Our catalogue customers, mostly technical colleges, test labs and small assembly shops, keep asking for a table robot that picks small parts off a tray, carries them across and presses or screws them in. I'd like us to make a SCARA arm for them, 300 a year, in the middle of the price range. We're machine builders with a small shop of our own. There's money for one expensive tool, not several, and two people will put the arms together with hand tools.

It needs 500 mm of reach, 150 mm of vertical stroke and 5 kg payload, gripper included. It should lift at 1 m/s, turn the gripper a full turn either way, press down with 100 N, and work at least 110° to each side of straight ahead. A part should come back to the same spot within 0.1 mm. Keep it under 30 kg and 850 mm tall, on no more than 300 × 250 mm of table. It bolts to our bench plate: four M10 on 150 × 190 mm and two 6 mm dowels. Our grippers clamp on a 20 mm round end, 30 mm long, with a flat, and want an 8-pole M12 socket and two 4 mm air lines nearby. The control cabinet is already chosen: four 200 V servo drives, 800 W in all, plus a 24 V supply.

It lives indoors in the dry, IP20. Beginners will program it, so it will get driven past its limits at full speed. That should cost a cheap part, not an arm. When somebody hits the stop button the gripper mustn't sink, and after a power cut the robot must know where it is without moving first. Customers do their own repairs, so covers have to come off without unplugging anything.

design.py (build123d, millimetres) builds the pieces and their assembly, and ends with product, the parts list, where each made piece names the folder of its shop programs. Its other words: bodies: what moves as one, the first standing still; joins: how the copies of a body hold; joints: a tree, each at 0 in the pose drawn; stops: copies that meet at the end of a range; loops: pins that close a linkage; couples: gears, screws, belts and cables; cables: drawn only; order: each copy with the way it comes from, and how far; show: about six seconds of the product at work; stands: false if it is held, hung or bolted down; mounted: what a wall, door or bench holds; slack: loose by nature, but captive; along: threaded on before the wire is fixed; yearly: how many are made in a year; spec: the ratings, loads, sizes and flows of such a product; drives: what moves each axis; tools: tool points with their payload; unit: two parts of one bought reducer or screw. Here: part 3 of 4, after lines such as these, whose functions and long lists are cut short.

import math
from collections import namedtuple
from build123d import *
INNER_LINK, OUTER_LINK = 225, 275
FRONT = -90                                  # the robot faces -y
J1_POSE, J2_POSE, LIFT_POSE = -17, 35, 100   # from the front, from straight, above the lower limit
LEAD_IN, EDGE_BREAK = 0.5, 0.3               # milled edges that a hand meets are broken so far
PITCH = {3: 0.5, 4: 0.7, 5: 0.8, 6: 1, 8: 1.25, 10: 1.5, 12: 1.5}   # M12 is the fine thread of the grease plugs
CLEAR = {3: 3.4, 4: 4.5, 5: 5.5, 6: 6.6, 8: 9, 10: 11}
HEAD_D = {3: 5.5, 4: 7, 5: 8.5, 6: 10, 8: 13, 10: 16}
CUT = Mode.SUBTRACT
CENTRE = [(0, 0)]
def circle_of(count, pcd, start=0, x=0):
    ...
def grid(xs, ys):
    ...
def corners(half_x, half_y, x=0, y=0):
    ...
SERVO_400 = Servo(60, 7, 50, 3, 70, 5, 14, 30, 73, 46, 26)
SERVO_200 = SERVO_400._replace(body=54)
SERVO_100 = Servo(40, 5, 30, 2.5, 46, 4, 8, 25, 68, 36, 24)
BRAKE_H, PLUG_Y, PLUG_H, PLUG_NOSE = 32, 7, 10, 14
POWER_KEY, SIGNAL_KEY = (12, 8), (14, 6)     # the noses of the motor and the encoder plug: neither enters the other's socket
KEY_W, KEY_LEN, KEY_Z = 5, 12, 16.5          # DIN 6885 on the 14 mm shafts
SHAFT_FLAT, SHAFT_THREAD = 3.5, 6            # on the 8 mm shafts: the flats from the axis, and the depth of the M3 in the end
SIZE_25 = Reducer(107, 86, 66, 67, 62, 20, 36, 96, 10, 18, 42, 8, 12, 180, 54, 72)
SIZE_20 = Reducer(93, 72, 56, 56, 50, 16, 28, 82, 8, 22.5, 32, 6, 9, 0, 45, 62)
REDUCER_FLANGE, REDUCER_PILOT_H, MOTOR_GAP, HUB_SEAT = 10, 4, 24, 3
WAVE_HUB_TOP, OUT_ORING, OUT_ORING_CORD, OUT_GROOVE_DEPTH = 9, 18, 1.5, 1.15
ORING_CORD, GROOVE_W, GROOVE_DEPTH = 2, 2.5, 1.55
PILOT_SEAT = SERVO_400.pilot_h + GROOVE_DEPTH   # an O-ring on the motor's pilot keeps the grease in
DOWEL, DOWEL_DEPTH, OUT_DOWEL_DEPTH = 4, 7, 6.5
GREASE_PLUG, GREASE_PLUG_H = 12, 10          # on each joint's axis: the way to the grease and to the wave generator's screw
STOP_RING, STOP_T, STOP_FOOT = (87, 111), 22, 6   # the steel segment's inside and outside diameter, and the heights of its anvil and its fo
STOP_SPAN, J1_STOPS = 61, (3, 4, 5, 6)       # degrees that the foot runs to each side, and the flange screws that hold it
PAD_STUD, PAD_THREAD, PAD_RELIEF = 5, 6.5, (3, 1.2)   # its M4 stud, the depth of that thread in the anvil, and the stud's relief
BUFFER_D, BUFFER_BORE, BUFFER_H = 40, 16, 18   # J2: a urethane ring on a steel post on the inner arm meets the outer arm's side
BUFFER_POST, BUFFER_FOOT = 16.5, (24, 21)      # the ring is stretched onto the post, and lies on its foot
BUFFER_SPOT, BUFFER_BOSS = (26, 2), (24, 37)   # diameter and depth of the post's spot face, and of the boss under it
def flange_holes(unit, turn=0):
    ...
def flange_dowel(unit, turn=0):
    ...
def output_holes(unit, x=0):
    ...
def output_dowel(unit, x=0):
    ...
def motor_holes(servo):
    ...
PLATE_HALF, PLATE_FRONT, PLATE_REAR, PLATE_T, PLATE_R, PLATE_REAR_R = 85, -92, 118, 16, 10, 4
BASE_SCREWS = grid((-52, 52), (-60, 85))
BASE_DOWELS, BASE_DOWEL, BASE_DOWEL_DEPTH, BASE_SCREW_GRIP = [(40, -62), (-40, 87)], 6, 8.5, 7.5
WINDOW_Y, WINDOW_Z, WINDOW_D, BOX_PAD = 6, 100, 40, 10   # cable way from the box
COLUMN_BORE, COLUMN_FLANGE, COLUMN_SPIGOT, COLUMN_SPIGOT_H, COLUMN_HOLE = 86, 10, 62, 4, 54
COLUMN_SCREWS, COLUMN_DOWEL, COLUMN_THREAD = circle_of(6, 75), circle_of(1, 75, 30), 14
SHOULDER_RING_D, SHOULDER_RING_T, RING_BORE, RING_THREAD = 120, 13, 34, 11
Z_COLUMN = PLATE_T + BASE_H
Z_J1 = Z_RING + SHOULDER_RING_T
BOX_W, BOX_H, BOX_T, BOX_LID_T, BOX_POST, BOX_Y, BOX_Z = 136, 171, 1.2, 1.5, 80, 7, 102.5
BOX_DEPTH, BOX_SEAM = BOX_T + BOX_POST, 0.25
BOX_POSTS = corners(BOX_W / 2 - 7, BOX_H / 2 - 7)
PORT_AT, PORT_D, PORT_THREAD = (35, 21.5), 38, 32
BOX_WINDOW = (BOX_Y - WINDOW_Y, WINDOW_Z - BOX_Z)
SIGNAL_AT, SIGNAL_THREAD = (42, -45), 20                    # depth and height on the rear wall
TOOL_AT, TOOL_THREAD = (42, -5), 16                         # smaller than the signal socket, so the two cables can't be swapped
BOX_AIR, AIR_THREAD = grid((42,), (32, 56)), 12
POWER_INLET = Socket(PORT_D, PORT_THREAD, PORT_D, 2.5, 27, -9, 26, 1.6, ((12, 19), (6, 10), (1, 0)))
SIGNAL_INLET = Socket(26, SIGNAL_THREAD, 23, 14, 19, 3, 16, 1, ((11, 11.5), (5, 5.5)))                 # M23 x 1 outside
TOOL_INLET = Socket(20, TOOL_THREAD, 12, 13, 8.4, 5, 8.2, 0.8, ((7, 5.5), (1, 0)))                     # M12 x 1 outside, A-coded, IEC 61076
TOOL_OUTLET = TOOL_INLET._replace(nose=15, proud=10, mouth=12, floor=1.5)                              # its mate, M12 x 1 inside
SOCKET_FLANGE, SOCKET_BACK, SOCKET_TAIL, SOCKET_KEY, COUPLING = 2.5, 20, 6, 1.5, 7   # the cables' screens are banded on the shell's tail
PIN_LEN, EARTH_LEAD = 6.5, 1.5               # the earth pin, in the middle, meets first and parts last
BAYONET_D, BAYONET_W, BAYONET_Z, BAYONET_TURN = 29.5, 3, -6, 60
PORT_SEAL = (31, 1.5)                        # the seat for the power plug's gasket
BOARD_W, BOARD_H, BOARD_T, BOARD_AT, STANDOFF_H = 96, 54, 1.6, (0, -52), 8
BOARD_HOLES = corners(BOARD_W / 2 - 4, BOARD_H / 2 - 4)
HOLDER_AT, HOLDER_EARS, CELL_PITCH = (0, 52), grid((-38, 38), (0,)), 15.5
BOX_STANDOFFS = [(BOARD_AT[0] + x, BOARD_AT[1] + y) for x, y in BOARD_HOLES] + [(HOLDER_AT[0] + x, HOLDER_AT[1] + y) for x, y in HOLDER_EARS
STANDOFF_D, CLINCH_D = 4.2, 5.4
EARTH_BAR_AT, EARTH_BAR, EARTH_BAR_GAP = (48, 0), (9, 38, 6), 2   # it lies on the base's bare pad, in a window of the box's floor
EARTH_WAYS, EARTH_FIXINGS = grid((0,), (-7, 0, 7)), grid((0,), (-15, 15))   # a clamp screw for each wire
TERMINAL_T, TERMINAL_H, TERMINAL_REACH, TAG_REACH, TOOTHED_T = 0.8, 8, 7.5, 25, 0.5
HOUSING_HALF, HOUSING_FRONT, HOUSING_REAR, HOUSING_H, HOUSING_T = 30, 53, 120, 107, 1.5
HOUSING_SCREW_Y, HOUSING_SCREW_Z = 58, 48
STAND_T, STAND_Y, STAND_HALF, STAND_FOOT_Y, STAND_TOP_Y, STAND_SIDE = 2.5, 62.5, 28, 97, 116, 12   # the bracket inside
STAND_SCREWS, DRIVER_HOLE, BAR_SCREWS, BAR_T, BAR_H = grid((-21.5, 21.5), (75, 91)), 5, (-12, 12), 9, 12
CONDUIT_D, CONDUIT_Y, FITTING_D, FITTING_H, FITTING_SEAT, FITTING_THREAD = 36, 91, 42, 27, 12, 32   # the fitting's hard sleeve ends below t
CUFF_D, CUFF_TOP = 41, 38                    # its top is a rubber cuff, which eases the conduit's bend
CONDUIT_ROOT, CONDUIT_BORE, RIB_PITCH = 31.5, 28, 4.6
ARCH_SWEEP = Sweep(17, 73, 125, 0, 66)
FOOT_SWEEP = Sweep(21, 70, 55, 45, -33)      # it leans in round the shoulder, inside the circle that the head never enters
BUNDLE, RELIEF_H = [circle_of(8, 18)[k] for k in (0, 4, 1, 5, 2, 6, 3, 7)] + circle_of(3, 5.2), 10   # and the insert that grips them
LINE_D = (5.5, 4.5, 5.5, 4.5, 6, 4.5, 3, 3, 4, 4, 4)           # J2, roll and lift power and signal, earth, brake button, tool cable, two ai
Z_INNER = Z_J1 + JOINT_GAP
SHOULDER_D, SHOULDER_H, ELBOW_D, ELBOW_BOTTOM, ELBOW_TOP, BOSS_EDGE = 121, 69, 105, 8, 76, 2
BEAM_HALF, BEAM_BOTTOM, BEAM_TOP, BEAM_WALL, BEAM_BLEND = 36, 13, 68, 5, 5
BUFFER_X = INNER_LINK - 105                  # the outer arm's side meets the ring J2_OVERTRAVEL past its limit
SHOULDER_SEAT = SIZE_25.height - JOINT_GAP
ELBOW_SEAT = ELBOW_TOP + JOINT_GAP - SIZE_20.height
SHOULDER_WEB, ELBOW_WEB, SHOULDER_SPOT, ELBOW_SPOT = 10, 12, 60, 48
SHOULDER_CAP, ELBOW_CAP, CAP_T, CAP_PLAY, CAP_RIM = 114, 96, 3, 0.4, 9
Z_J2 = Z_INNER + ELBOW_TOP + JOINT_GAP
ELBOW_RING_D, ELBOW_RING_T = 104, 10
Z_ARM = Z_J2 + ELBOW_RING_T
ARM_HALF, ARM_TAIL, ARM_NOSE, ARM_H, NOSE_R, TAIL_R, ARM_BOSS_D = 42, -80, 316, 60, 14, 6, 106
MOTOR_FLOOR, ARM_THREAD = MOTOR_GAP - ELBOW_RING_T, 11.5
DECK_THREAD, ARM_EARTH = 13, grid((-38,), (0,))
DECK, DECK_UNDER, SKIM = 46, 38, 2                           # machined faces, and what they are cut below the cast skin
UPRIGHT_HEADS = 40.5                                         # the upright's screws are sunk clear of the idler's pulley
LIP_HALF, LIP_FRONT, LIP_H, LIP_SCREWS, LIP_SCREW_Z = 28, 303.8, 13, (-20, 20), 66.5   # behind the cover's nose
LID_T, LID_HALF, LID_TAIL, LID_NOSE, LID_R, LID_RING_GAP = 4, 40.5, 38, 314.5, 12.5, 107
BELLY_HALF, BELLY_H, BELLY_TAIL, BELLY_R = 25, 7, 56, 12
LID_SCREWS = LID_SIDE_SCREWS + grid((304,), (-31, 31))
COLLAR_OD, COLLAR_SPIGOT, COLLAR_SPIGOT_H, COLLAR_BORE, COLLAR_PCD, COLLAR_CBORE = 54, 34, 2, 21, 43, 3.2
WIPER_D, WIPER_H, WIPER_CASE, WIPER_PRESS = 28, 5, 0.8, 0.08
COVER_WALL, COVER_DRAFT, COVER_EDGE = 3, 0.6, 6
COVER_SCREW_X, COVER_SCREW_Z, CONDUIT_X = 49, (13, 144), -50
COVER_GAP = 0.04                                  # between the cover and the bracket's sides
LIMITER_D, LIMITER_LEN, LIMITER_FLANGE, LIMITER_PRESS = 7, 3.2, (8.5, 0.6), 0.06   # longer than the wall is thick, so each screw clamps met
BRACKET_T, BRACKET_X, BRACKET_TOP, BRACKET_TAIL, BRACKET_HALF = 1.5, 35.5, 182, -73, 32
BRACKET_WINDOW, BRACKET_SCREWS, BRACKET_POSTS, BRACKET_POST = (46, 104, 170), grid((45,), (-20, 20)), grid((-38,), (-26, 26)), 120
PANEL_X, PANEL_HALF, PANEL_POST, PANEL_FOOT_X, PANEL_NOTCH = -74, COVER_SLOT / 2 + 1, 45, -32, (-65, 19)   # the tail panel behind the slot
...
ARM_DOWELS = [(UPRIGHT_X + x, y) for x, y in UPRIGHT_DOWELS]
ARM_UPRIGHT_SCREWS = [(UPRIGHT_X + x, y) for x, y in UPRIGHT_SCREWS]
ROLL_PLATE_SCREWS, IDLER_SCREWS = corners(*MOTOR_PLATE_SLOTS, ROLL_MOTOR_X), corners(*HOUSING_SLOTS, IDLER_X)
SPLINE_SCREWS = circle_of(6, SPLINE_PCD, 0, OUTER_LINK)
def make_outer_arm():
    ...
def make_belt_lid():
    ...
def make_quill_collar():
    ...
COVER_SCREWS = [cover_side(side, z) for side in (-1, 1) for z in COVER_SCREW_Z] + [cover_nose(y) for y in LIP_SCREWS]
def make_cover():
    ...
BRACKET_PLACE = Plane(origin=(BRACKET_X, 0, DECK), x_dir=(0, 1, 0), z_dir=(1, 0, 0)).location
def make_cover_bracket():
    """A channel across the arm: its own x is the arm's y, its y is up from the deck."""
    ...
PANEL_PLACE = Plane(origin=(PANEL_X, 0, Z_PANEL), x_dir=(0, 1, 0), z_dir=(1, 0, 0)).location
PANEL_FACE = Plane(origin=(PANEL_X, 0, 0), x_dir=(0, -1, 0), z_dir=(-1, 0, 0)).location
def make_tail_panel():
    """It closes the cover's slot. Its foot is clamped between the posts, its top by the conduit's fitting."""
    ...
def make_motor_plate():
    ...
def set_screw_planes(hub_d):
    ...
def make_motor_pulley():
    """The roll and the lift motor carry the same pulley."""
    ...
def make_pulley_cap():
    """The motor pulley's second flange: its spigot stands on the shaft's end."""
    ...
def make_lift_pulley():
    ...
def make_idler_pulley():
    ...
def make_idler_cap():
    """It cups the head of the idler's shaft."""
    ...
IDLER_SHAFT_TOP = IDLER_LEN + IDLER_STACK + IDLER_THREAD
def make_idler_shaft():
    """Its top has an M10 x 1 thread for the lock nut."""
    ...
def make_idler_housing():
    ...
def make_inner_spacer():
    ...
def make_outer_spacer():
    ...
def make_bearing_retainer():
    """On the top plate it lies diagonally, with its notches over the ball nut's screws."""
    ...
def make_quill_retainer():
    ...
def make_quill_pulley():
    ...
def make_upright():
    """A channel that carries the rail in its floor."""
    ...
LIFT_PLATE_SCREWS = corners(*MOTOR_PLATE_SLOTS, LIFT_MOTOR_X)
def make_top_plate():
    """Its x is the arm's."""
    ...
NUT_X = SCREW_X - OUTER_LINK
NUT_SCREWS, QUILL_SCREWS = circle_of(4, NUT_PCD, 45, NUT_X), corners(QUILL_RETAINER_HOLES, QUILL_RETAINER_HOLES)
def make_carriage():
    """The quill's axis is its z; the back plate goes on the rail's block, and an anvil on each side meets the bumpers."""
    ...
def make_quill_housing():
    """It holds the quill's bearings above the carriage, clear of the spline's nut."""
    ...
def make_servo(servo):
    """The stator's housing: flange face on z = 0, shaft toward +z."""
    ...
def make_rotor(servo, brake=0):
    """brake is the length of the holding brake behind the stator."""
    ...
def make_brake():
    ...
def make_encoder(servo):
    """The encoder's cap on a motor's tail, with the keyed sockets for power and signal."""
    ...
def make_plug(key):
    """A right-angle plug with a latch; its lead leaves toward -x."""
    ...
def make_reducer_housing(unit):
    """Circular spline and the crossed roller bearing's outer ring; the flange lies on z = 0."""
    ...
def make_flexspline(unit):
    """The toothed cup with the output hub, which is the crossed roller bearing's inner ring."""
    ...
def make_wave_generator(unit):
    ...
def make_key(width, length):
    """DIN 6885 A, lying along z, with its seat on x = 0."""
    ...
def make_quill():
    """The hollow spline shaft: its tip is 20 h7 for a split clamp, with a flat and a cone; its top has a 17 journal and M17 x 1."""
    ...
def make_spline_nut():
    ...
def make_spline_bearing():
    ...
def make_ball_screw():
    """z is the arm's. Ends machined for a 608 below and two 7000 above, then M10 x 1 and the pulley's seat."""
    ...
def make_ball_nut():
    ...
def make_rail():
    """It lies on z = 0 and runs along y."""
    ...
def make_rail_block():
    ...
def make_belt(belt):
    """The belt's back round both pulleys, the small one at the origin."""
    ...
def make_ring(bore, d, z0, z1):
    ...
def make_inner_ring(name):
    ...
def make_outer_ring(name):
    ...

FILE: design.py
def make_lock_nut(thread, nose, d, height):
    """A bearing lock nut whose nose touches the inner ring only."""
    with BuildPart() as part:
        hexagon(d, height - LOCK_NUT_HEX, height)
        disc(nose, 0, height - LOCK_NUT_HEX)
        hole(thread, 0, height)
    return part.part


def make_oring(bore, cord):
    with BuildPart() as part:
        Torus((bore + cord) / 2, cord / 2)
    return part.part


def make_wiper():
    """The rubber in the wiper's steel case, drawn free: its lip is stretched on the quill."""
    rim = WIPER_D - 2 * WIPER_CASE
    with BuildPart() as part:
        turned([(rim, 0), (rim, WIPER_H), (QUILL_D + 2, WIPER_H), (QUILL_D + 2, 0), (QUILL_D - 0.5, -2), (QUILL_D + 3, -2), (QUILL_D + 6, 0)])
    return part.part


def make_bumper():
    with BuildPart() as part:
        disc(BUMPER_D, 0, BUMPER_H)
        disc(4, -6, 0)
    return part.part


def make_grease_plug():
    """Its taper is."""
    with BuildPart() as part:
        disc(GREASE_PLUG, -GREASE_PLUG_H, 0)
        hexagon(6, -5, 0, CUT)
    return part.part


def make_hex_post(length):
    """M4 male below, M4 female above."""
    with BuildPart() as part:
        hexagon(7, 0, length)
        disc(4, -8, 0)
        hole(4, length - 10, length)
    return part.part


def make_panel_nut(thread, flats):
    with BuildPart() as part:
        hexagon(flats, -5, 0)
        hole(thread, -5, 0)
    return part.part

def make_cover_limiter():
    """A flanged compression limiter."""
    (flange_d, flange_t), d = LIMITER_FLANGE, LIMITER_D + LIMITER_PRESS
    with BuildPart() as part:
        disc(d, 0, LIMITER_LEN)
        disc(flange_d, LIMITER_LEN, LIMITER_LEN + flange_t)
        hole(CLEAR[4], 0, LIMITER_LEN + flange_t)
    return part.part


def make_grommet():
    """It lines the window between box and base."""
    with BuildPart() as part:
        turned([(WINDOW_D - 4, -10), (WINDOW_D - 1, -10), (WINDOW_D + 2, -7.3), (WINDOW_D, -7.3), (WINDOW_D, 0), (WINDOW_D + 3.5, 0), (WINDOW_D + 3.5, 2),
                (WINDOW_D - 2, 2), (WINDOW_D - 4, 1)])
    return part.part


def make_edge_strip():
    """A rubber channel round the cover bracket's window, in the bracket's coordinates."""
    width, z0, z1 = BRACKET_WINDOW
    with BuildPart() as part:
        for grow, low, high, mode in ((2, -1, 0, Mode.ADD), (0, 0, BRACKET_T, Mode.ADD), (2, BRACKET_T, BRACKET_T + 1, Mode.ADD), (-1, -1, BRACKET_T + 1, CUT)):
            block(-width / 2 - grow, width / 2 + grow, z0 - DECK - grow, z1 - DECK + grow, low, high, 8 + grow, mode)
    return part.part


def make_terminal(bore, d, reach):
    """A ring terminal whose crimp barrel stands upright at +y."""
    with BuildPart() as part:
        disc(d, 0, TERMINAL_T)
        block(-2, 2, 0, reach, 0, TERMINAL_T)
        disc(4.4, 0, TERMINAL_H, [(0, reach)])
        hole(bore, 0, TERMINAL_T)
        hole(3, 2, TERMINAL_H, [(0, reach)])
    return part.part


def make_earth_bar():
    """Each wire enters a cross hole of its own from -x."""
    width, length, height = EARTH_BAR
    with BuildPart() as part:
        block(-width / 2, width / 2, -length / 2, length / 2, 0, height)
        hole(CLEAR[4], 0, height, EARTH_FIXINGS)
        disc(5.5, height, height + 3, EARTH_WAYS)
        slots(1, 6, height + 2, height + 3, EARTH_WAYS)
        with Locations(Plane.YZ):
            hole(3, -width / 2, width / 2, [(y, height / 2) for _, y in EARTH_WAYS])
    return part.part


def make_relief_insert():
    with BuildPart() as part:
        disc(26, 0, RELIEF_H)
        for d, at in zip(LINE_D, BUNDLE):
            hole(d, 0, RELIEF_H, [at])
    return part.part


def make_conduit_fitting():
    """The swivel fitting's fixed part, M32 x 1.5; the sleeve turns on its bead."""
    with BuildPart() as part:
        turned([(26, -11), (FITTING_THREAD, -11), (FITTING_THREAD, 0), (FITTING_D, 0), (FITTING_D, 3), (FITTING_D - 2, 4), (32, 4), (32, 6), (35, 6), (35, 9), (26, 9)])
    return part.part


def make_fitting_sleeve():
    """Its claw latches behind the conduit's second rib."""
    mouth, claw = CONDUIT_D + 0.2, FITTING_SEAT + 7.7
    with BuildPart() as part:
        turned([(32.2, 4.1), (FITTING_D - 2, 4.1), (FITTING_D - 2, 9), (FITTING_D, 10), (FITTING_D, FITTING_H - LEAD_IN), (CUFF_D, FITTING_H),
                (mouth, FITTING_H), (mouth, claw + 2.2), (CONDUIT_D - 1, claw + 1), (CONDUIT_D - 1, claw - 0.25), (mouth, claw - 0.25), (mouth, FITTING_SEAT), (26, FITTING_SEAT),
                (26, 9.1), (35.2, 9.1), (35.2, 5.9), (32.2, 5.9)])
    return part.part


def make_fitting_cuff():
    with BuildPart() as part:
        turned([(CONDUIT_D + 0.2, FITTING_H), (CUFF_D, FITTING_H), (CUFF_D, CUFF_TOP - 5), (CUFF_D - 2, CUFF_TOP), (CONDUIT_D + 0.2, CUFF_TOP)])
    return part.part


def conduit_upright(sweep):
    return FITTING_H - FITTING_SEAT + sweep.rise


def conduit_length(sweep):
    return conduit_upright(sweep) + math.radians(sweep.angle) * sweep.radius + sweep.run


def conduit_station(sweep, along):
    """The conduit's section, so far from the fitting's seat."""
    upright = conduit_upright(sweep)
    arc = min(max(along - upright, 0), math.radians(sweep.angle) * sweep.radius)
    return Pos(sweep.radius, 0, min(along, upright)) * Rot(0, math.degrees(arc / sweep.radius), 0) * Pos(-sweep.radius, 0, max(along - upright - arc, 0))


def make_conduit_end(sweep):
    """An end of the corrugated conduit. It swivels in its fitting as the arm moves."""
    upright, length = conduit_upright(sweep), conduit_length(sweep)
    ribs = round(length / RIB_PITCH)
    wave = [(k + part, d) for k in range(ribs) for part, d in ((0, CONDUIT_ROOT), (0.2, CONDUIT_D), (0.55, CONDUIT_D), (0.75, CONDUIT_ROOT))] + [(ribs, CONDUIT_ROOT)]

    def ring(along, d):
        return conduit_station(sweep, along) * Face(Wire.make_circle(d / 2))
    with BuildPart() as part:
        loft([ring(k * length / ribs, d) for k, d in wave], ruled=True)
        loft([ring(along, CONDUIT_BORE) for along in [-1] + [upright + k * (length + 1 - upright) / 12 for k in range(13)]], ruled=True, mode=CUT)
    return part.part


def socket_key(d, z0, z1):
    """A key that stands in from a bore of diameter d."""
    block(-SOCKET_KEY / 2, SOCKET_KEY / 2, d / 2 - SOCKET_KEY / 2, d / 2 + 0.1, z0, z1)


def contact_carrier(socket, face):
    """An insert's body, slotted for its shell's key."""
    disc(socket.carrier, -SOCKET_BACK, face)
    block(-SOCKET_KEY / 2 - 0.05, SOCKET_KEY / 2 + 0.05, socket.carrier / 2 - SOCKET_KEY / 2, socket.carrier, -SOCKET_BACK, face, mode=CUT)


def make_socket_shell(socket):
    """The metal shell, with a key for its insert, and a band seat for the screens on its tail."""
    flange, panel, nose, proud, mouth, floor, carrier, _, _ = socket
    front = [(flange, SOCKET_FLANGE), (nose, SOCKET_FLANGE)] if nose < flange else []
    with BuildPart() as part:
        turned([(carrier, -SOCKET_BACK), (panel - 2, -SOCKET_BACK), (panel - 2, 1 - SOCKET_BACK), (panel - 2.6, 1 - SOCKET_BACK), (panel - 2.6, SOCKET_TAIL - SOCKET_BACK),
                (panel, SOCKET_TAIL - SOCKET_BACK), (panel, 0), (flange, 0), *front, (nose, proud - LEAD_IN), (nose - 2 * LEAD_IN, proud),
                (mouth + LEAD_IN, proud), (mouth, proud - LEAD_IN), (mouth, floor), (carrier, floor)])
        socket_key(carrier, -SOCKET_BACK, floor)
    return part.part


def make_inlet_shell(socket):
    """A key in its mouth clocks the plug."""
    with BuildPart() as part:
        add(make_socket_shell(socket))
        socket_key(socket.mouth, socket.floor, min(socket.floor + PIN_LEN, socket.proud - 1))
    return part.part


def make_power_socket():
    """The plug's three lugs go down their grooves and turn in behind the mouth."""
    with BuildPart() as part:
        add(make_inlet_shell(POWER_INLET))
        hole(PORT_SEAL[0], POWER_INLET.proud - PORT_SEAL[1], POWER_INLET.proud)
        for k in range(3):
            start = Plane.XY.rotated((0, 0, 120 * k))
            block(0, BAYONET_D / 2, -BAYONET_W / 2, BAYONET_W / 2, BAYONET_Z, POWER_INLET.proud, mode=CUT, plane=start)
            with BuildSketch(Plane.XZ.rotated((0, 0, 120 * k))):
                with Locations((0, BAYONET_Z)):
                    Rectangle(BAYONET_D / 2, BAYONET_W, align=Align.MIN)
            revolve(axis=Axis.Z, revolution_arc=BAYONET_TURN, mode=CUT)
    return part.part


def contacts(socket):
    return [place for count, pcd in socket.rings for place in circle_of(count, pcd)]


def make_pin_insert(socket, earth_lead=0):
    """The carrier of an inlet's pins."""
    with BuildPart() as part:
        contact_carrier(socket, socket.floor)
        disc(socket.contact, socket.floor, socket.floor + PIN_LEN, contacts(socket))
        if earth_lead:
            disc(socket.contact, socket.floor, socket.floor + PIN_LEN + earth_lead)
    return part.part


def make_hole_insert(socket):
    """The carrier of an outlet's contacts; the plug's threaded sleeve goes round it."""
    face = socket.proud - LEAD_IN
    with BuildPart() as part:
        contact_carrier(socket, face)
        hole(socket.contact, face - PIN_LEN - 1, face, contacts(socket))
    return part.part


def make_air_bulkhead():
    with BuildPart() as part:
        hexagon(14, 0, 4)
        disc(10, 4, 12)
        disc(AIR_THREAD, -16, 0)
        hole(4.1, -16, 12)
    return part.part


def make_brake_button():
    with BuildPart() as part:
        turned([(0, -18), (BUTTON_THREAD, -18), (BUTTON_THREAD, 0), (16, 0), (16, 2), (14, 3), (10, 3), (10, 2), (9.6, 2), (9.6, 4), (0, 4)])
    return part.part


CELL_D, CELL_LEN, CELL_BAY, CELL_Z = 14.3, 50.3, (14.6, 50.6), 9.2   # AA, IEC 60086
CELL_X = [(k - 1.5) * CELL_PITCH for k in range(4)]


def make_cell_holder():
    with BuildPart() as part:
        block(-33, 33, -29, 29, 0, CELL_Z + 2.8, 2)
        block(-43, 43, -5, 5, 0, 2, 2)
        hole(CLEAR[3], 0, 2, HOLDER_EARS)
        with Locations(Plane.XZ):
            hole(CELL_BAY[0], -CELL_BAY[1] / 2, CELL_BAY[1] / 2, grid(CELL_X, (CELL_Z,)))
    return part.part


# ================================================================ standard parts
def make_cap_screw(m, length):
    with BuildPart() as part:
        turned([(0, -length), (m - PITCH[m], -length), (m, PITCH[m] / 2 - length), (m, 0), (HEAD_D[m], 0), (HEAD_D[m], 0.9 * m), (HEAD_D[m] - 0.2 * m, m), (0, m)])
        hexagon({3: 2.5, 4: 3, 5: 4, 6: 5, 8: 6, 10: 8}[m], 0.45 * m, m, CUT)
    return part.part


def make_button_screw(m, length):
    d, h = 1.9 * m, 0.55 * m
    with BuildPart() as part:
        turned([(0, -length), (m, -length), (m, 0), (d, 0), (d, 0.15 * h), (0.9 * d, 0.4 * h), (0.68 * d, 0.77 * h), (0.41 * d, h), (0, h)])
        hexagon({3: 2, 4: 2.5}[m], 0.3 * h, h, CUT)
    return part.part


def make_flat_screw(length):
    with BuildPart() as part:
        turned([(0, -length), (3, -length), (3, -1.86), (6.72, 0), (0, 0)])
        hexagon(2, -1.1, 0, CUT)
    return part.part


def make_set_screw(length):
    with BuildPart() as part:
        turned([(0, -length), (3.1, -length), (4, 0.48 - length), (4, 0), (0, 0)])
        hexagon(2, -2, 0, CUT)
    return part.part


def make_dowel(d, length):
    with BuildPart() as part:
        turned([(0, 0), (0.8 * d, 0), (d, 0.1 * d), (d, length - 0.1 * d), (0.8 * d, length), (0, length)])
    return part.part


def make_clinch_nut():
    with BuildPart() as part:
        turned([(4, -0.9), (CLINCH_D, -0.9), (CLINCH_D, 0), (7.9, 0), (7.9, 2), (4, 2)])
    return part.part


def make_cell():
    with BuildPart() as part:
        turned([(0, 0), (CELL_D, 0), (CELL_D, 49.1), (5.1, 49.1), (5.1, CELL_LEN), (0, CELL_LEN)])
    return part.part


# ================================================================ where things stand
FLIP = Rot(180, 0, 0)


def on(place, points, z=0, flip=False):
    """Places for a pattern of points on a face."""
    return [place * Pos(x, y, z) * (FLIP if flip else Pos()) for x, y in points]


BASE = Pos(0, 0, PLATE_T)
BOX = BASE * BOX_FACE.location
BOX_LID = BOX * Pos(0, 0, BOX_DEPTH)
PORT = BOX_LID * Pos(*PORT_AT, BOX_LID_T)
BOX_WALL = BOX * BOX_REAR.location
BOARD, HOLDER = BOX * Pos(*BOARD_AT, STANDOFF_H), BOX * Pos(*HOLDER_AT, STANDOFF_H)
STAND = Plane(origin=(0, STAND_Y, Z_COLUMN), x_dir=(-1, 0, 0), z_dir=(0, 1, 0)).location
BASE_FITTING = Pos(0, CONDUIT_Y, Z_COLUMN + HOUSING_H)
SHOULDER = Rot(0, 0, FRONT + J1_POSE)
INNER = SHOULDER * Pos(0, 0, Z_INNER)
ELBOW = SHOULDER * Pos(INNER_LINK, 0, 0)
HEAD = ELBOW * Rot(0, 0, J2_POSE) * Pos(0, 0, Z_ARM)
J1_INPUT, J1_HOUSING, J1_OUTPUT = Pos(0, 0, Z_J1), Pos(0, 0, Z_J1) * Rot(0, 0, FRONT), SHOULDER * Pos(0, 0, Z_J1)
STOP_PADS = [J1_HOUSING * Pos(0, 0, REDUCER_FLANGE) * plane.location for plane in PAD_SEATS]
J2_INPUT, J2_OUTPUT = HEAD * Pos(0, 0, -ELBOW_RING_T) * FLIP, ELBOW * Pos(0, 0, Z_J2) * FLIP
J1_MOTOR, J2_MOTOR = J1_INPUT * Pos(0, 0, -MOTOR_GAP), J2_INPUT * Pos(0, 0, -MOTOR_GAP)
ROLL_MOTOR, LIFT_MOTOR = HEAD * Pos(ROLL_MOTOR_X, 0, DECK + MOTOR_PLATE_T) * FLIP, HEAD * Pos(LIFT_MOTOR_X, 0, Z_TOP_FACE)
MOTORS = [(J1_MOTOR, SERVO_400, 0), (J2_MOTOR, SERVO_200, 0), (ROLL_MOTOR, SERVO_100, 0), (LIFT_MOTOR, SERVO_100, BRAKE_H)]
ENCODERS = [place * Pos(0, 0, -servo.body - brake) for place, servo, brake in MOTORS]
PLUGS = [place * Pos(0, y, -servo.encoder_h) for place, (_, servo, _) in zip(ENCODERS, MOTORS) for y in (-PLUG_Y, PLUG_Y)]
MOTOR_PULLEYS = [HEAD * Pos(ROLL_MOTOR_X, 0, Z_ROLL_TEETH + GT[3]["face"]) * FLIP, HEAD * Pos(LIFT_MOTOR_X, 0, Z_LIFT_TEETH)]
LIFT_PULLEY = HEAD * Pos(SCREW_X, 0, Z_LIFT_TEETH)
PULLEY_CAPS = [place * Pos(0, 0, GT[3]["face"]) for place in MOTOR_PULLEYS]
IDLER, SCREW, QUILL = HEAD * Pos(IDLER_X, 0, 0), HEAD * Pos(SCREW_X, 0, 0), HEAD * Pos(OUTER_LINK, 0, 0)
CARRIAGE = QUILL * Pos(0, 0, Z_CARRIAGE)
RAIL = HEAD * Plane(origin=(RAIL_X, 0, DECK + UPRIGHT_H / 2), x_dir=(0, 1, 0), z_dir=(1, 0, 0)).location
BLOCK = RAIL * Pos(0, Z_CARRIAGE - DECK - UPRIGHT_H / 2, 0)
COVER = HEAD * Pos(0, 0, ARM_H)
LIMITERS = [COVER * plane.location * Pos(0, 0, -COVER_WALL - COVER_GAP) for plane in COVER_SCREWS[:4]] + on(HEAD * LIP_FACE.location, grid(LIP_SCREWS, (LIP_SCREW_Z,)))
ARM_FITTING = HEAD * Pos(CONDUIT_X, 0, BRACKET_TOP)
FOOT, ARCH = BASE_FITTING * Pos(0, 0, FITTING_SEAT) * Rot(0, 0, FOOT_SWEEP.toward), ARM_FITTING * Pos(0, 0, FITTING_SEAT) * Rot(0, 0, ARCH_SWEEP.toward)
PANEL, SIGNAL_PORT = HEAD * PANEL_FACE, BOX_WALL * Pos(*SIGNAL_AT)
TOOL_SOCKETS, BULKHEADS, BUTTON = [BOX_WALL * Pos(*TOOL_AT), PANEL * Pos(*PANEL_SOCKET)], [*on(BOX_WALL, BOX_AIR), *on(PANEL, PANEL_AIR)], PANEL * Pos(*PANEL_BUTTON)
BUFFER = INNER * Pos(BUFFER_X, 0, BEAM_TOP - BUFFER_SPOT[1])
IDLER_CAP = IDLER * Pos(0, 0, Z_IDLER - IDLER_HEAD_H)
BOX_BAR, EARTH_POINT = BOX * Pos(*EARTH_BAR_AT), HEAD * Pos(*ARM_EARTH[0], MOTOR_FLOOR) * Rot(0, 0, 180)
EARTH_TAG = PORT * Pos(0, 0, -BOX_LID_T) * FLIP


def plain_holes(unit, stops):
    return [place for k, place in enumerate(flange_holes(unit)) if k not in stops]


MOTOR_WASHERS = [p for place, servo, _ in MOTORS[2:] for p in on(place, motor_holes(servo), -servo.flange, True)]
PLATE_WASHERS = on(HEAD, ROLL_PLATE_SCREWS, DECK + MOTOR_PLATE_T) + on(HEAD, LIFT_PLATE_SCREWS, Z_TOP_FACE + MOTOR_PLATE_T)
IDLER_WASHERS = on(HEAD, IDLER_SCREWS, DECK + HOUSING_FLANGE[2])
RETAINERS = [IDLER * Pos(0, 0, Z_IDLER_TOP + PROUD), SCREW * Pos(0, 0, Z_TOP_FACE + PROUD) * Rot(0, 0, 45)]
QUILL_HOUSING = CARRIAGE * Pos(0, 0, CARRIAGE_T / 2)
QUILL_RETAINER = QUILL_HOUSING * Pos(0, 0, QUILL_HOUSING_H + PROUD)
IDLER_BEARINGS = [RETAINERS[0] * Pos(0, 0, z) for z in (-IDLER_STACK, -STACK / 2)]
SPACERS = IDLER_BEARINGS[0] * Pos(0, 0, STACK / 2)
SCREW_BEARINGS = [RETAINERS[1] * Pos(0, 0, z) for z in (-STACK, -STACK / 2)]
QUILL_BEARINGS = [QUILL_RETAINER * Pos(0, 0, z) for z in (-QUILL_STACK, -QUILL_STACK / 2)]
FOOT_BEARING = SCREW * Pos(0, 0, DECK - BEARINGS["608"][3])

if __name__ == "__main__":
    cap = {size: make_cap_screw(*size) for size in [(3, 8), (3, 12), (3, 25), (4, 8), (4, 10), (4, 12), (4, 16), (5, 12), (5, 16), (5, 20), (5, 30), (5, 35), (5, 40),
                                                    (6, 20), (8, 20), (10, 60)]}
    button_3, button_4, flat_8, flat_10 = make_button_screw(3, 8), make_button_screw(4, 8), make_flat_screw(8), make_flat_screw(10)
    short_dowel, long_dowel, plate_dowel = make_dowel(DOWEL, 12), make_dowel(DOWEL, 24), make_dowel(BASE_DOWEL, 16)
    washer_4, washer_5, toothed_washer, key = make_ring(4.3, 9, 0, 0.8), make_ring(5.3, 10, 0, 1), make_ring(4.3, 8, 0, TOOTHED_T), make_key(KEY_W, KEY_LEN)
    lug, relief_insert, pilot_oring = make_terminal(4.3, 8, TERMINAL_REACH), make_relief_insert(), make_oring(SERVO_400.pilot - 2 * ORING_CORD, ORING_CORD)
    motor_plug, encoder_plug, stop_pad, grease_plug = make_plug(POWER_KEY), make_plug(SIGNAL_KEY), make_stop_pad(), make_grease_plug()
    motor_plate, motor_pulley, pulley_cap, retainer_plate = make_motor_plate(), make_motor_pulley(), make_pulley_cap(), make_bearing_retainer()
    box_post, bracket_post, panel_post = make_hex_post(BOX_POST), make_hex_post(BRACKET_POST), make_hex_post(PANEL_POST)
    standoff, clinch_nut = make_ring(3, STANDOFF_D, 0, STANDOFF_H), make_clinch_nut()
    bulkhead, bulkhead_nut, tool_nut = make_air_bulkhead(), make_panel_nut(AIR_THREAD, 14), make_panel_nut(TOOL_THREAD, 19)
    fitting, fitting_sleeve, fitting_cuff, fitting_nut = make_conduit_fitting(), make_fitting_sleeve(), make_fitting_cuff(), make_panel_nut(FITTING_THREAD, 36)
    inner_6000, outer_6000, inner_7000, outer_7000 = make_inner_ring("6000"), make_outer_ring("6000"), make_inner_ring("7000"), make_outer_ring("7000")
    inner_7903, outer_7903 = make_inner_ring("7903"), make_outer_ring("7903")
    lock_nut, bumper, cell, output_oring = make_lock_nut(10, 14.5, 16, LOCK_NUT_H), make_bumper(), make_cell(), make_oring(OUT_ORING, OUT_ORING_CORD)
    servo_100, encoder_100, encoder_60 = make_servo(SERVO_100), make_encoder(SERVO_100), make_encoder(SERVO_400)
    limiter, long_button_4 = make_cover_limiter(), make_button_screw(4, 10)
    long_set_screw, short_set_screw = make_set_screw(8), make_set_screw(6)
    assembly = Compound(children=[
        Pos(0, 0, 0) * make_base_plate(),  # Base plate-1
        BASE * make_base_body(),  # Base body-1
        *[p * cap[8, 20] for p in on(BASE, BASE_SCREWS, -BASE_SCREW_GRIP, True)],  # Plate screw
        *[p * plate_dowel for p in on(BASE, BASE_DOWELS, -BASE_SCREW_GRIP)],  # Plate dowel
        BASE * EARTH_FACE.location * make_button_screw(4, 6),  # Bonding screw-1
        Pos(0, 0, Z_COLUMN) * make_column(),  # Column-1
        *[p * cap[6, 20] for p in on(Pos(0, 0, Z_COLUMN), COLUMN_SCREWS, COLUMN_FLANGE)],  # Column screw
        Pos(*COLUMN_DOWEL[0], Z_COLUMN - DOWEL_DEPTH) * short_dowel,  # Column dowel-1
        # J1
        J1_INPUT * make_shoulder_ring(),  # Shoulder ring-1
        J1_MOTOR * make_servo(SERVO_400),  # J1 motor-1
        J1_MOTOR * make_rotor(SERVO_400),  # J1 rotor-1
        ENCODERS[0] * encoder_60,  # J1 encoder-1
        J1_HOUSING * make_reducer_housing(SIZE_25),  # J1 circular spline-1
        J1_OUTPUT * make_flexspline(SIZE_25),  # J1 flexspline-1
        J1_INPUT * make_wave_generator(SIZE_25),  # J1 wave generator-1
        J1_INPUT * Pos(0, 0, ORING_CORD / 2 - GROOVE_DEPTH) * make_oring(SIZE_25.oring, ORING_CORD),  # J1 flange seal-1
        *[p * cap[5, 35] for p in on(J1_HOUSING, plain_holes(SIZE_25, J1_STOPS), REDUCER_FLANGE)],  # J1 flange screw
        J1_HOUSING * Pos(0, 0, REDUCER_FLANGE) * make_shoulder_stop(),  # Shoulder stop-1
        J1_HOUSING * Pos(*flange_dowel(SIZE_25)[0], REDUCER_FLANGE / 2) * short_dowel,  # Stop dowel-1
        *[p * stop_pad for p in STOP_PADS],  # Stop pad
        *[p * cap[5, 40] for p in on(J1_HOUSING, stop_holes(SIZE_25, J1_STOPS), REDUCER_FLANGE + STOP_FOOT)],  # J1 stop screw
        *[p * cap[8, 20] for p in on(J1_OUTPUT, output_holes(SIZE_25), SIZE_25.height + SHOULDER_WEB)],  # J1 output screw
        # J2
        J2_INPUT * make_elbow_ring(),  # Elbow ring-1
        J2_MOTOR * make_servo(SERVO_200),  # J2 motor-1
        J2_MOTOR * make_rotor(SERVO_200),  # J2 rotor-1
        ENCODERS[1] * encoder_60,  # J2 encoder-1
        J2_INPUT * make_reducer_housing(SIZE_20),  # J2 circular spline-1
        J2_OUTPUT * make_flexspline(SIZE_20),  # J2 flexspline-1
        J2_INPUT * make_wave_generator(SIZE_20),  # J2 wave generator-1
        J2_INPUT * Pos(0, 0, ORING_CORD / 2 - GROOVE_DEPTH) * make_oring(SIZE_20.oring, ORING_CORD),  # J2 flange seal-1
        *[p * cap[5, 30] for p in on(J2_INPUT, flange_holes(SIZE_20), REDUCER_FLANGE)],  # J2 flange screw
        *[p * cap[6, 20] for p in on(J2_OUTPUT, output_holes(SIZE_20), SIZE_20.height + ELBOW_WEB)],  # J2 output screw
        # shared by J1 and J2
        *[p * cap[5, 16] for place, servo, _ in MOTORS[:2] for p in on(place, motor_holes(servo), -servo.flange, True)],  # Servo screw
        *[place * Pos(SERVO_400.shaft / 2 - 3, 0, KEY_Z + KEY_LEN / 2) * key for place in (J1_MOTOR, J2_MOTOR)],  # Generator key
        *[place * Pos(0, 0, WAVE_HUB_TOP) * washer_5 for place in (J1_INPUT, J2_INPUT)],  # Generator washer
        *[place * Pos(0, 0, WAVE_HUB_TOP + 1) * cap[5, 12] for place in (J1_INPUT, J2_INPUT)],  # Generator screw
        *[place * Pos(0, 0, PILOT_SEAT - GROOVE_DEPTH / 2) * pilot_oring for place in (J1_MOTOR, J2_MOTOR)],  # Motor seal
        *[place * Pos(*flange_dowel(unit)[0], -t - DOWEL_DEPTH) * long_dowel for place, unit, t in ((J1_HOUSING, SIZE_25, SHOULDER_RING_T), (J2_INPUT, SIZE_20, ELBOW_RING_T))],  # Ring dowel
        *[place * Pos(*output_dowel(unit)[0], unit.height - 6) * short_dowel for place, unit in ((J1_OUTPUT, SIZE_25), (J2_OUTPUT, SIZE_20))],  # Output dowel
        *[place * Pos(0, 0, unit.height + OUT_ORING_CORD / 2 - OUT_GROOVE_DEPTH) * output_oring for place, unit in ((J1_OUTPUT, SIZE_25), (J2_OUTPUT, SIZE_20))],  # Output seal
        # inner arm
        INNER * make_inner_arm(),  # Inner arm-1
        *[p * grease_plug for p in (INNER * Pos(0, 0, SHOULDER_SEAT + SHOULDER_WEB), INNER * Pos(INNER_LINK, 0, ELBOW_SEAT - ELBOW_WEB) * FLIP)],  # Grease plug
        INNER * Pos(*STOP_PIN_AT[0]) * make_stop_pin(),  # Stop pin-1
        BUFFER * make_elbow_stop(),  # Elbow stop-1
        BUFFER * Pos(0, 0, BUFFER_FOOT[1]) * make_ring(BUFFER_BORE, BUFFER_D, 0, BUFFER_H),  # Elbow buffer-1
        BUFFER * Pos(0, 0, BUFFER_FOOT[1] + BUFFER_H) * make_ring(10.5, 20, 0, 2),  # Buffer washer-1
        BUFFER * Pos(0, 0, BUFFER_FOOT[1] + BUFFER_H + 2) * cap[10, 60],  # J2 stop screw-1
        INNER * Pos(0, 0, SHOULDER_H) * make_shoulder_cap(),  # Shoulder cap-1
        INNER * Pos(INNER_LINK, 0, ELBOW_BOTTOM) * FLIP * make_elbow_cap(),  # Elbow cap-1
        *[p * flat_8 for p in on(INNER, cap_holes(SHOULDER_CAP), SHOULDER_H) + on(INNER, cap_holes(ELBOW_CAP, INNER_LINK), ELBOW_BOTTOM, True)],  # Cap screw
        # outer arm
        HEAD * make_outer_arm(),  # Outer arm-1
        HEAD * make_belt_lid(),  # Belt lid-1
        *[p * flat_10 for p in on(HEAD, LID_SCREWS, -LID_T, True)],  # Lid screw
        QUILL * Pos(0, 0, -LID_T) * make_quill_collar(),  # Quill collar-1

        *[p * cap[3, 8] for p in on(QUILL, circle_of(3, COLLAR_PCD), COLLAR_CBORE - LID_T - BELLY_H, True)],  # Collar screw
        QUILL * Pos(0, 0, -LID_T - BELLY_H) * make_wiper(),  # Quill wiper-1
        QUILL * Pos(0, 0, -LID_T - BELLY_H) * make_ring(WIPER_D - 2 * WIPER_CASE, WIPER_D + WIPER_PRESS, 0, WIPER_H),  # Wiper case-1
        COVER * make_cover(),  # Cover-1
        *[p * limiter for p in LIMITERS],  # Cover limiter
        *[p * Pos(0, 0, LIMITER_LEN + LIMITER_FLANGE[1]) * long_button_4 for p in LIMITERS],  # Cover screw
        HEAD * BRACKET_PLACE * make_cover_bracket(),  # Cover bracket-1
        *[COVER * plane.location * Pos(0, 0, -COVER_WALL - COVER_GAP - BRACKET_T) * FLIP * clinch_nut for plane in COVER_SCREWS[:4]],  # Clinch nut
        *[p * panel_post for p in on(HEAD, BRACKET_POSTS, MOTOR_FLOOR)],  # Panel post
        HEAD * PANEL_PLACE * make_tail_panel(),  # Tail panel-1
        BUTTON * make_brake_button(),  # Brake button-1
        BUTTON * Pos(0, 0, -BRACKET_T) * bulkhead_nut,  # Button nut-1
        *[p * bracket_post for p in on(HEAD, BRACKET_POSTS, Z_PANEL + BRACKET_T)],  # Bracket post
        HEAD * BRACKET_PLACE * make_edge_strip(),  # Edge strip-1
        *[p * cap[4, 8] for p in on(HEAD, BRACKET_SCREWS, DECK + BRACKET_T) + on(HEAD, BRACKET_POSTS, BRACKET_TOP)],  # Bracket screw
        # J4
        ROLL_MOTOR * servo_100,  # Roll motor-1
        ROLL_MOTOR * make_rotor(SERVO_100),  # Roll rotor-1
        ENCODERS[2] * encoder_100,  # Roll encoder-1
        HEAD * Pos(ROLL_MOTOR_X, 0, Z_ROLL_TEETH + 0.5) * make_belt(ROLL_BELT_1),  # First roll belt-1
        IDLER * Pos(0, 0, Z_IDLER - 0.5) * make_belt(ROLL_BELT_2),  # Second roll belt-1
        IDLER * Pos(0, 0, DECK) * make_idler_housing(),  # Idler housing-1
        IDLER * Pos(0, 0, Z_IDLER) * make_idler_shaft(),  # Idler shaft-1
        IDLER * Pos(0, 0, Z_IDLER) * make_idler_pulley(),  # Idler pulley-1
        IDLER * Pos(IDLER_KEY_SEAT, 0, Z_IDLER + IDLER_KEY_Z) * make_key(IDLER_KEY, IDLER_KEY_LEN),  # Idler key-1
        IDLER_CAP * make_idler_cap(),  # Idler cap-1
        *[p * inner_6000 for p in IDLER_BEARINGS],  # Bearing inner
        *[p * outer_6000 for p in IDLER_BEARINGS],  # Bearing outer
        SPACERS * make_inner_spacer(),  # Inner spacer-1
        SPACERS * make_outer_spacer(),  # Outer spacer-1
        *[p * Pos(0, 0, 0.8) * cap[4, 16] for p in IDLER_WASHERS],  # Idler screw
        QUILL * Pos(0, 0, QUILL_TIP) * make_quill(),  # Quill-1
        QUILL * Pos(0, 0, Z_SPLINE_NUT) * make_spline_nut(),  # Spline nut-1
        QUILL * Pos(0, 0, Z_SPLINE_SEAT) * make_spline_bearing(),  # Spline bearing-1
        *[p * cap[4, 12] for p in on(HEAD, SPLINE_SCREWS, Z_SPLINE_SEAT - SPLINE_FLANGE_T, True)],  # Spline screw
        QUILL * Pos(0, 0, Z_QUILL_PULLEY) * make_quill_pulley(),  # Quill pulley-1
        *[p * cap[5, 12] for p in on(QUILL, circle_of(6, SPLINE_NUT_PCD), Z_QUILL_PULLEY + QUILL_PULLEY_RECESS, True)],  # Pulley screw
        # J3
        LIFT_MOTOR * servo_100,  # Lift motor-1
        LIFT_MOTOR * make_rotor(SERVO_100, BRAKE_H),  # Lift rotor-1
        LIFT_MOTOR * Pos(0, 0, -SERVO_100.body) * make_brake(),  # Lift brake-1
        ENCODERS[3] * encoder_100,  # Lift encoder-1
        LIFT_PULLEY * make_lift_pulley(),  # Lift pulley-1
        *[LIFT_PULLEY * plane.location * Pos(0, 0, SHAFT_FLAT + 8 - LIFT_HUB_D / 2) * long_set_screw for plane in set_screw_planes(LIFT_HUB_D)],  # Lift set screw
        HEAD * Pos(LIFT_MOTOR_X, 0, Z_LIFT_TEETH + 0.5) * make_belt(LIFT_BELT),  # Lift belt-1
        HEAD * Pos(UPRIGHT_X, 0, DECK) * make_upright(),  # Upright-1
        HEAD * Pos(0, 0, Z_TOP) * make_top_plate(),  # Top plate-1
        *[p * cap[5, 16] for p in on(HEAD, ARM_UPRIGHT_SCREWS, UPRIGHT_HEADS, True)],  # Upright screw
        *[p * cap[5, 20] for p in on(HEAD, ARM_UPRIGHT_SCREWS, Z_TOP_FACE - TOP_CBORE)],  # Top screw
        *[p * short_dowel for p in on(HEAD, ARM_DOWELS, DECK + DOWEL_DEPTH, True) + on(HEAD, ARM_DOWELS, Z_TOP - DOWEL_DEPTH)],  # Upright dowel
        RAIL * make_rail(),  # Rail-1
        BLOCK * make_rail_block(),  # Rail block-1
        *[p * cap[3, 12] for p in on(RAIL, grid((0,), RAIL_HOLES), RAIL_H - 4.5)],  # Rail screw
        CARRIAGE * make_carriage(),  # Carriage-1
        *[p * cap[3, 12] for p in on(BLOCK, BLOCK_HOLES, BLOCK_TOP + BACK_T)],  # Block screw
        SCREW * make_ball_screw(),  # Ball screw-1
        CARRIAGE * Pos(NUT_X, 0, CARRIAGE_T / 2) * make_ball_nut(),  # Ball nut-1
        *[p * cap[5, 20] for p in on(CARRIAGE, NUT_SCREWS, CARRIAGE_T / 2 + NUT_FLANGE[2])],  # Nut screw
        FOOT_BEARING * make_inner_ring("608"),  # Foot bearing inner-1
        FOOT_BEARING * make_outer_ring("608"),  # Foot bearing outer-1
        *[p * inner_7000 for p in SCREW_BEARINGS],  # Screw bearing inner
        *[p * outer_7000 for p in SCREW_BEARINGS],  # Screw bearing outer
        QUILL_HOUSING * make_quill_housing(),  # Quill housing-1
        *[p * inner_7903 for p in QUILL_BEARINGS],  # Quill bearing inner
        *[p * outer_7903 for p in QUILL_BEARINGS],  # Quill bearing outer
        QUILL_RETAINER * make_quill_retainer(),  # Quill retainer-1
        *[p * cap[3, 25] for p in on(QUILL_RETAINER, QUILL_SCREWS, RETAINER_T)],  # Quill housing screw
        QUILL_RETAINER * make_lock_nut(17, 20.5, 24, QUILL_NUT_H),  # Quill lock nut-1
        *[p * bumper for p in on(HEAD, BUMPERS, DECK) + on(HEAD, BUMPERS, Z_TOP, True)],  # Bumper
        # shared by J3 and J4
        *[place * motor_plate for place, _, _ in MOTORS[2:]],  # Motor plate
        *[p * washer_4 for p in MOTOR_WASHERS],  # Motor washer
        *[p * Pos(0, 0, 0.8) * cap[4, 10] for p in MOTOR_WASHERS],  # Motor screw
        *[p * motor_pulley for p in MOTOR_PULLEYS],  # Motor pulley
        *[p * pulley_cap for p in PULLEY_CAPS],  # Pulley cap
        *[p * button_3 for p in [place * Pos(0, 0, PULLEY_FLANGE_T) for place in PULLEY_CAPS] + on(IDLER_CAP, CENTRE, -IDLER_CAP_T, True)],  # Pulley cap screw
        *[p * plane.location * Pos(0, 0, SHAFT_FLAT + 6 - MOTOR_HUB_D / 2) * short_set_screw for p in MOTOR_PULLEYS for plane in set_screw_planes(MOTOR_HUB_D)],  # Motor set screw
        *[p * washer_4 for p in PLATE_WASHERS + IDLER_WASHERS],  # Slot washer
        *[p * Pos(0, 0, 0.8) * cap[4, 12] for p in PLATE_WASHERS],  # Slot screw
        *[p * retainer_plate for p in RETAINERS],  # Bearing retainer
        *[p * lock_nut for p in RETAINERS],  # Lock nut
        *[p * cap[3, 8] for place in RETAINERS for p in on(place, corners(RETAINER_HOLES, RETAINER_HOLES), RETAINER_T)],  # Retainer screw
        # box, rear housing and harness
        BOX * make_box(),  # Box-1
        *[p * box_post for p in on(BOX, BOX_POSTS, BOX_T)],  # Box post
        BOX * Pos(*BOX_WINDOW) * make_grommet(),  # Grommet-1
        BOX_LID * make_box_lid(),  # Box lid-1
        *[p * button_4 for p in on(BOX_LID, BOX_POSTS, BOX_LID_T)],  # Box screw
        PORT * make_power_socket(),  # Power socket-1
        PORT * make_pin_insert(POWER_INLET, EARTH_LEAD),  # Power insert-1
        EARTH_TAG * make_terminal(PORT_THREAD + 0.4, PORT_D, TAG_REACH),  # Earth tag-1
        PORT * Pos(0, 0, -BOX_LID_T - TERMINAL_T) * fitting_nut,  # Power socket nut-1
        BOX_BAR * make_earth_bar(),  # Earth bar-1
        *[p * toothed_washer for p in [EARTH_POINT, *on(BOX_BAR, EARTH_FIXINGS, EARTH_BAR[2])]],  # Earth washer
        *[p * cap[4, 12] for p in on(BOX_BAR, EARTH_FIXINGS, EARTH_BAR[2] + TOOTHED_T)],  # Earth bar screw
        EARTH_POINT * Pos(0, 0, TOOTHED_T) * lug,  # Earth lug-1
        EARTH_POINT * Pos(0, 0, TOOTHED_T + TERMINAL_T) * button_4,  # Earth screw-1
        SIGNAL_PORT * make_inlet_shell(SIGNAL_INLET),  # Signal socket-1
        SIGNAL_PORT * make_pin_insert(SIGNAL_INLET),  # Signal insert-1
        SIGNAL_PORT * Pos(0, 0, -BOX_T) * make_panel_nut(SIGNAL_THREAD, 24),  # Signal socket nut-1
        TOOL_SOCKETS[0] * make_inlet_shell(TOOL_INLET),  # Tool inlet-1
        TOOL_SOCKETS[0] * make_pin_insert(TOOL_INLET),  # Tool inlet insert-1
        TOOL_SOCKETS[1] * make_socket_shell(TOOL_OUTLET),  # Tool socket-1
        TOOL_SOCKETS[1] * make_hole_insert(TOOL_OUTLET),  # Tool insert-1
        *[p * Pos(0, 0, -t) * tool_nut for p, t in zip(TOOL_SOCKETS, (BOX_T, BRACKET_T))],  # Tool socket nut
        *[p * bulkhead for p in BULKHEADS],  # Air bulkhead
        *[p * bulkhead_nut for p in on(BOX_WALL, BOX_AIR, -BOX_T) + on(PANEL, PANEL_AIR, -BRACKET_T)],  # Bulkhead nut
        *[p * standoff for p in on(BOX, BOX_STANDOFFS)],  # Standoff
        BOARD * make_encoder_board(),  # Encoder board-1
        HOLDER * make_cell_holder(),  # Cell holder-1
        *[p * button_3 for p in on(BOARD, BOARD_HOLES, BOARD_T) + on(HOLDER, HOLDER_EARS, 2)],  # Board screw
        *[HOLDER * Pos(x, CELL_LEN / 2, CELL_Z - (CELL_BAY[0] - CELL_D) / 2) * Rot(90, 0, 0) * cell for x in CELL_X],  # Cell
        STAND * make_conduit_bracket(),  # Conduit bracket-1
        *[p * cap[4, 10] for p in on(Pos(0, 0, Z_COLUMN), STAND_SCREWS, STAND_T)],  # Foot screw
        STAND * Pos(0, HOUSING_SCREW_Z, 0) * make_housing_bar(),  # Housing bar-1
        *[p * cap[4, 10] for p in on(STAND, grid(BAR_SCREWS, (HOUSING_SCREW_Z,)), STAND_T)],  # Bar screw
        STAND * Pos(0, 0, HOUSING_REAR - HOUSING_T - STAND_Y) * make_rear_housing(),  # Rear housing-1
        *[Plane(origin=(side * HOUSING_HALF, HOUSING_SCREW_Y, Z_COLUMN + HOUSING_SCREW_Z), z_dir=(side, 0, 0)).location * button_3 for side in (-1, 1)],  # Housing screw
        *[p * fitting for p in (BASE_FITTING, ARM_FITTING)],  # Conduit fitting
        *[p * fitting_sleeve for p in (BASE_FITTING, ARM_FITTING)],  # Fitting sleeve
        *[p * fitting_cuff for p in (BASE_FITTING, ARM_FITTING)],  # Fitting cuff
        *[p * relief_insert for p in (BASE_FITTING * Pos(0, 0, -RELIEF_H), ARCH * Pos(0, 0, -FITTING_SEAT) * FLIP)],  # Relief insert
        *[p * fitting_nut for p in (BASE_FITTING * Pos(0, 0, -STAND_T), ARM_FITTING * Pos(0, 0, -2 * BRACKET_T) * Rot(0, 0, 30))],  # Fitting nut
        FOOT * make_conduit_end(FOOT_SWEEP),  # Conduit foot-1
        ARCH * make_conduit_end(ARCH_SWEEP),  # Conduit arch-1
        *[p * motor_plug for p in PLUGS[::2]],  # Motor plug
        *[p * encoder_plug for p in PLUGS[1::2]],  # Encoder plug
    ])


# ================================================================ the product
def spot(place, x=0, y=0, z=0):
    return [round(v, 3) for v in (place * Pos(x, y, z)).position]


def way(place, x, y, z):
    return [round(v, 6) for v in ((place * Pos(x, y, z)).position - place.position).normalized()]


def via(body, place, at, heading):
    return [body, spot(place, *at), way(place, *heading)]


def copies(name, *numbers):
    """copies("Cell", 1, 4) is Cell-1 to Cell-4."""
    return [f"{name}-{k}" for k in range(numbers[0], numbers[-1] + 1)]


def one(*names):
    return [f"{name}-1" for name in names]


def put(names, source=None, travel=40):
    step = {"put": [names] if isinstance(names, str) else names}
    return {**step, "from": source, "travel": travel} if source else step


def made(material, finish):
    return {"material": material, "finish": finish}


def bought(name, finish, material, grams, threads=()):
    return {"bought": name, "finish": finish, "material": material, "grams": grams, **({"threads": list(threads)} if threads else {})}


def thread(male, d, pitch, z0, z1, at=(0, 0)):
    return {"male": male, "d": d, "pitch": pitch, "from": [*at, z0], "to": [*at, z1]}


WORLD = Pos(0, 0, 0)
UP, DOWN = [0, 0, 1], [0, 0, -1]
AHEAD, LEFT, RIGHT, OUT_OF_BOX = way(HEAD, 1, 0, 0), way(HEAD, 0, 1, 0), way(HEAD, 0, -1, 0), [-1, 0, 0]
CAST, BAR, SHEET = "aluminium A356", "aluminium 6061-T6", "steel DC01"   # the foundry treats the castings to T6 before they are cut
GREY, WHITE = "#c3c8cd paint", "#e3e2de paint"
MADE = {
    "Base plate": made("mild steel S235", "nickel"), "Base body": made(CAST, WHITE), "Column": made(CAST, GREY),
    "Shoulder ring": made(BAR, "polished aluminium"), "Elbow ring": made(BAR, "polished aluminium"),
    "Shoulder stop": made("steel C45", "zinc steel"), "Elbow stop": made("steel C45", "zinc steel"), "Stop pin": made("alloy steel 42CrMo4", "blackened steel"),
    "Inner arm": made(CAST, GREY), "Shoulder cap": made("aluminium 5052-H32", GREY), "Elbow cap": made("aluminium 5052-H32", GREY),
    "Outer arm": made(CAST, GREY), "Belt lid": made(BAR, GREY), "Quill collar": made(BAR, GREY), "Cover": made("ABS", "#c3c8cd plastic"),
    "Cover bracket": made(SHEET, "zinc steel"), "Tail panel": made(SHEET, "zinc steel"),
    "Motor plate": made("mild steel S235", "zinc steel"), "Motor pulley": made(BAR, "aluminium"), "Lift pulley": made(BAR, "aluminium"),
    "Idler pulley": made(BAR, "aluminium"), "Quill pulley": made(BAR, "aluminium"), "Pulley cap": made(BAR, "aluminium"), "Idler cap": made(BAR, "aluminium"),
    "Idler shaft": {**made("steel C45", "blackened steel"), "threads": [thread(True, 10, 1, IDLER_SHAFT_TOP - IDLER_THREAD + IDLER_RELIEF[1] - 0.5, IDLER_SHAFT_TOP)]},
    "Idler housing": made(BAR, "aluminium"), "Inner spacer": made(BAR, "aluminium"), "Outer spacer": made(BAR, "aluminium"),
    "Bearing retainer": made("mild steel S235", "zinc steel"), "Quill retainer": made("mild steel S235", "zinc steel"),
    "Upright": made(BAR, "aluminium"), "Top plate": made(BAR, "aluminium"), "Carriage": made(BAR, "aluminium"), "Quill housing": made(BAR, "aluminium"),
    "Box": made("stainless steel 304", "brushed stainless steel"), "Box lid": made("stainless steel 304", "brushed stainless steel"),
    "Encoder board": made("FR4", "green plastic"),
    "Conduit bracket": made(SHEET, GREY), "Housing bar": made(BAR, "aluminium"), "Rear housing": made(SHEET, GREY),
    "Stop pad": {**made("aluminium 1050-H14", "aluminium"), "threads": [thread(True, 4, PITCH[4], -PAD_RELIEF[1], -PAD_STUD)]},
}
# Cap screws are class 12.9. The screws that turn or ride on the arms, the set screws and the stop pads go in with medium threadlocker, except these:
# the earth screws go in dry, and so do the cover's, at 1.5 N m, locked by a nylon patch. No threadlocker touches the ABS cover, which it would crack.
STANDARD = {
    "ISO4762 M3x8": ["Collar screw", "Retainer screw"], "ISO4762 M3x12": ["Rail screw", "Block screw"], "ISO4762 M3x25": ["Quill housing screw"],
    "ISO4762 M4x8": ["Bracket screw"], "ISO4762 M4x10": ["Bar screw", "Motor screw", "Foot screw"], "ISO4762 M4x12": ["Spline screw", "Slot screw", "Earth bar screw"],
    "ISO4762 M4x16": ["Idler screw"],
    "ISO4762 M5x12": ["Generator screw", "Pulley screw"], "ISO4762 M5x16": ["Servo screw", "Upright screw"], "ISO4762 M5x20": ["Top screw", "Nut screw"],
    "ISO4762 M5x30": ["J2 flange screw"], "ISO4762 M5x35": ["J1 flange screw"], "ISO4762 M5x40": ["J1 stop screw"],
    "ISO4762 M6x20": ["Column screw", "J2 output screw"], "ISO4762 M8x20": ["Plate screw", "J1 output screw"], "ISO4762 M10x60": ["J2 stop screw"],
    "ISO7380 M3x8": ["Board screw", "Housing screw", "Pulley cap screw"], "ISO7380 M4x6": ["Bonding screw"],
    "ISO7380 M4x8": ["Box screw", "Earth screw"], "ISO7380 M4x10": ["Cover screw"],
    "ISO10642 M3x8": ["Cap screw"], "ISO10642 M3x10": ["Lid screw"],
    "ISO4026 M4x6": ["Motor set screw"], "ISO4026 M4x8": ["Lift set screw"],
    "ISO7089 M4": ["Slot washer", "Motor washer"], "ISO7089 M5": ["Generator washer"], "ISO7089 M10": ["Buffer washer"],
    "ISO2338 4x12": ["Column dowel", "Output dowel", "Upright dowel", "Stop dowel"], "ISO2338 4x24": ["Ring dowel"], "ISO2338 6x16": ["Plate dowel"],
    "BEARING 6000": ["Bearing inner", "Bearing outer"], "BEARING 608": ["Foot bearing inner", "Foot bearing outer"],
    "ORING 72x2": ["J1 flange seal"], "ORING 62x2": ["J2 flange seal"], "ORING 46x2": ["Motor seal"], "ORING 18x1.5": ["Output seal"],
    "CLINCH M4": ["Clinch nut"], "STANDOFF M3x8": ["Standoff"],
    "CELL AA": ["Cell"],   # 3.6 V 2.4 Ah lithium, ER14505
}


def servo_pieces(axis, name, servo, grams):
    tip = servo.shaft_len
    return {f"{axis} motor": bought(name, "black paint", "aluminium", grams[0]), f"{axis} encoder": bought(name, "#8c1d18 plastic", "PA6", grams[2]),
            f"{axis} rotor": bought(name, "steel", "steel", grams[1], [thread(False, 5, 0.8, tip, tip - 10) if servo.shaft > 8 else thread(False, 3, 0.5, tip, tip - SHAFT_THREAD)])}


def reducer_pieces(axis, name, unit, grams):
    holes = [thread(False, unit.out_screw, PITCH[unit.out_screw], unit.height, unit.height - unit.out_depth, at) for at in output_holes(unit)]
    return {f"{axis} circular spline": bought(name, "steel", "steel", grams[0]), f"{axis} flexspline": bought(name, "steel", "steel", grams[1], holes),
            f"{axis} wave generator": bought(name, "steel", "steel", grams[2])}


def post(length):
    return bought(f"hex spacer M4 x {length}, male and female", "nickel", "brass", length * 0.35, [thread(True, 4, 0.7, 0, -8), thread(False, 4, 0.7, length, length - 10)])


def panel_nut(d, pitch, grams):
    return bought(f"panel nut M{d} x {pitch}", "nickel", "brass", grams, [thread(False, d, pitch, 0, -5)])
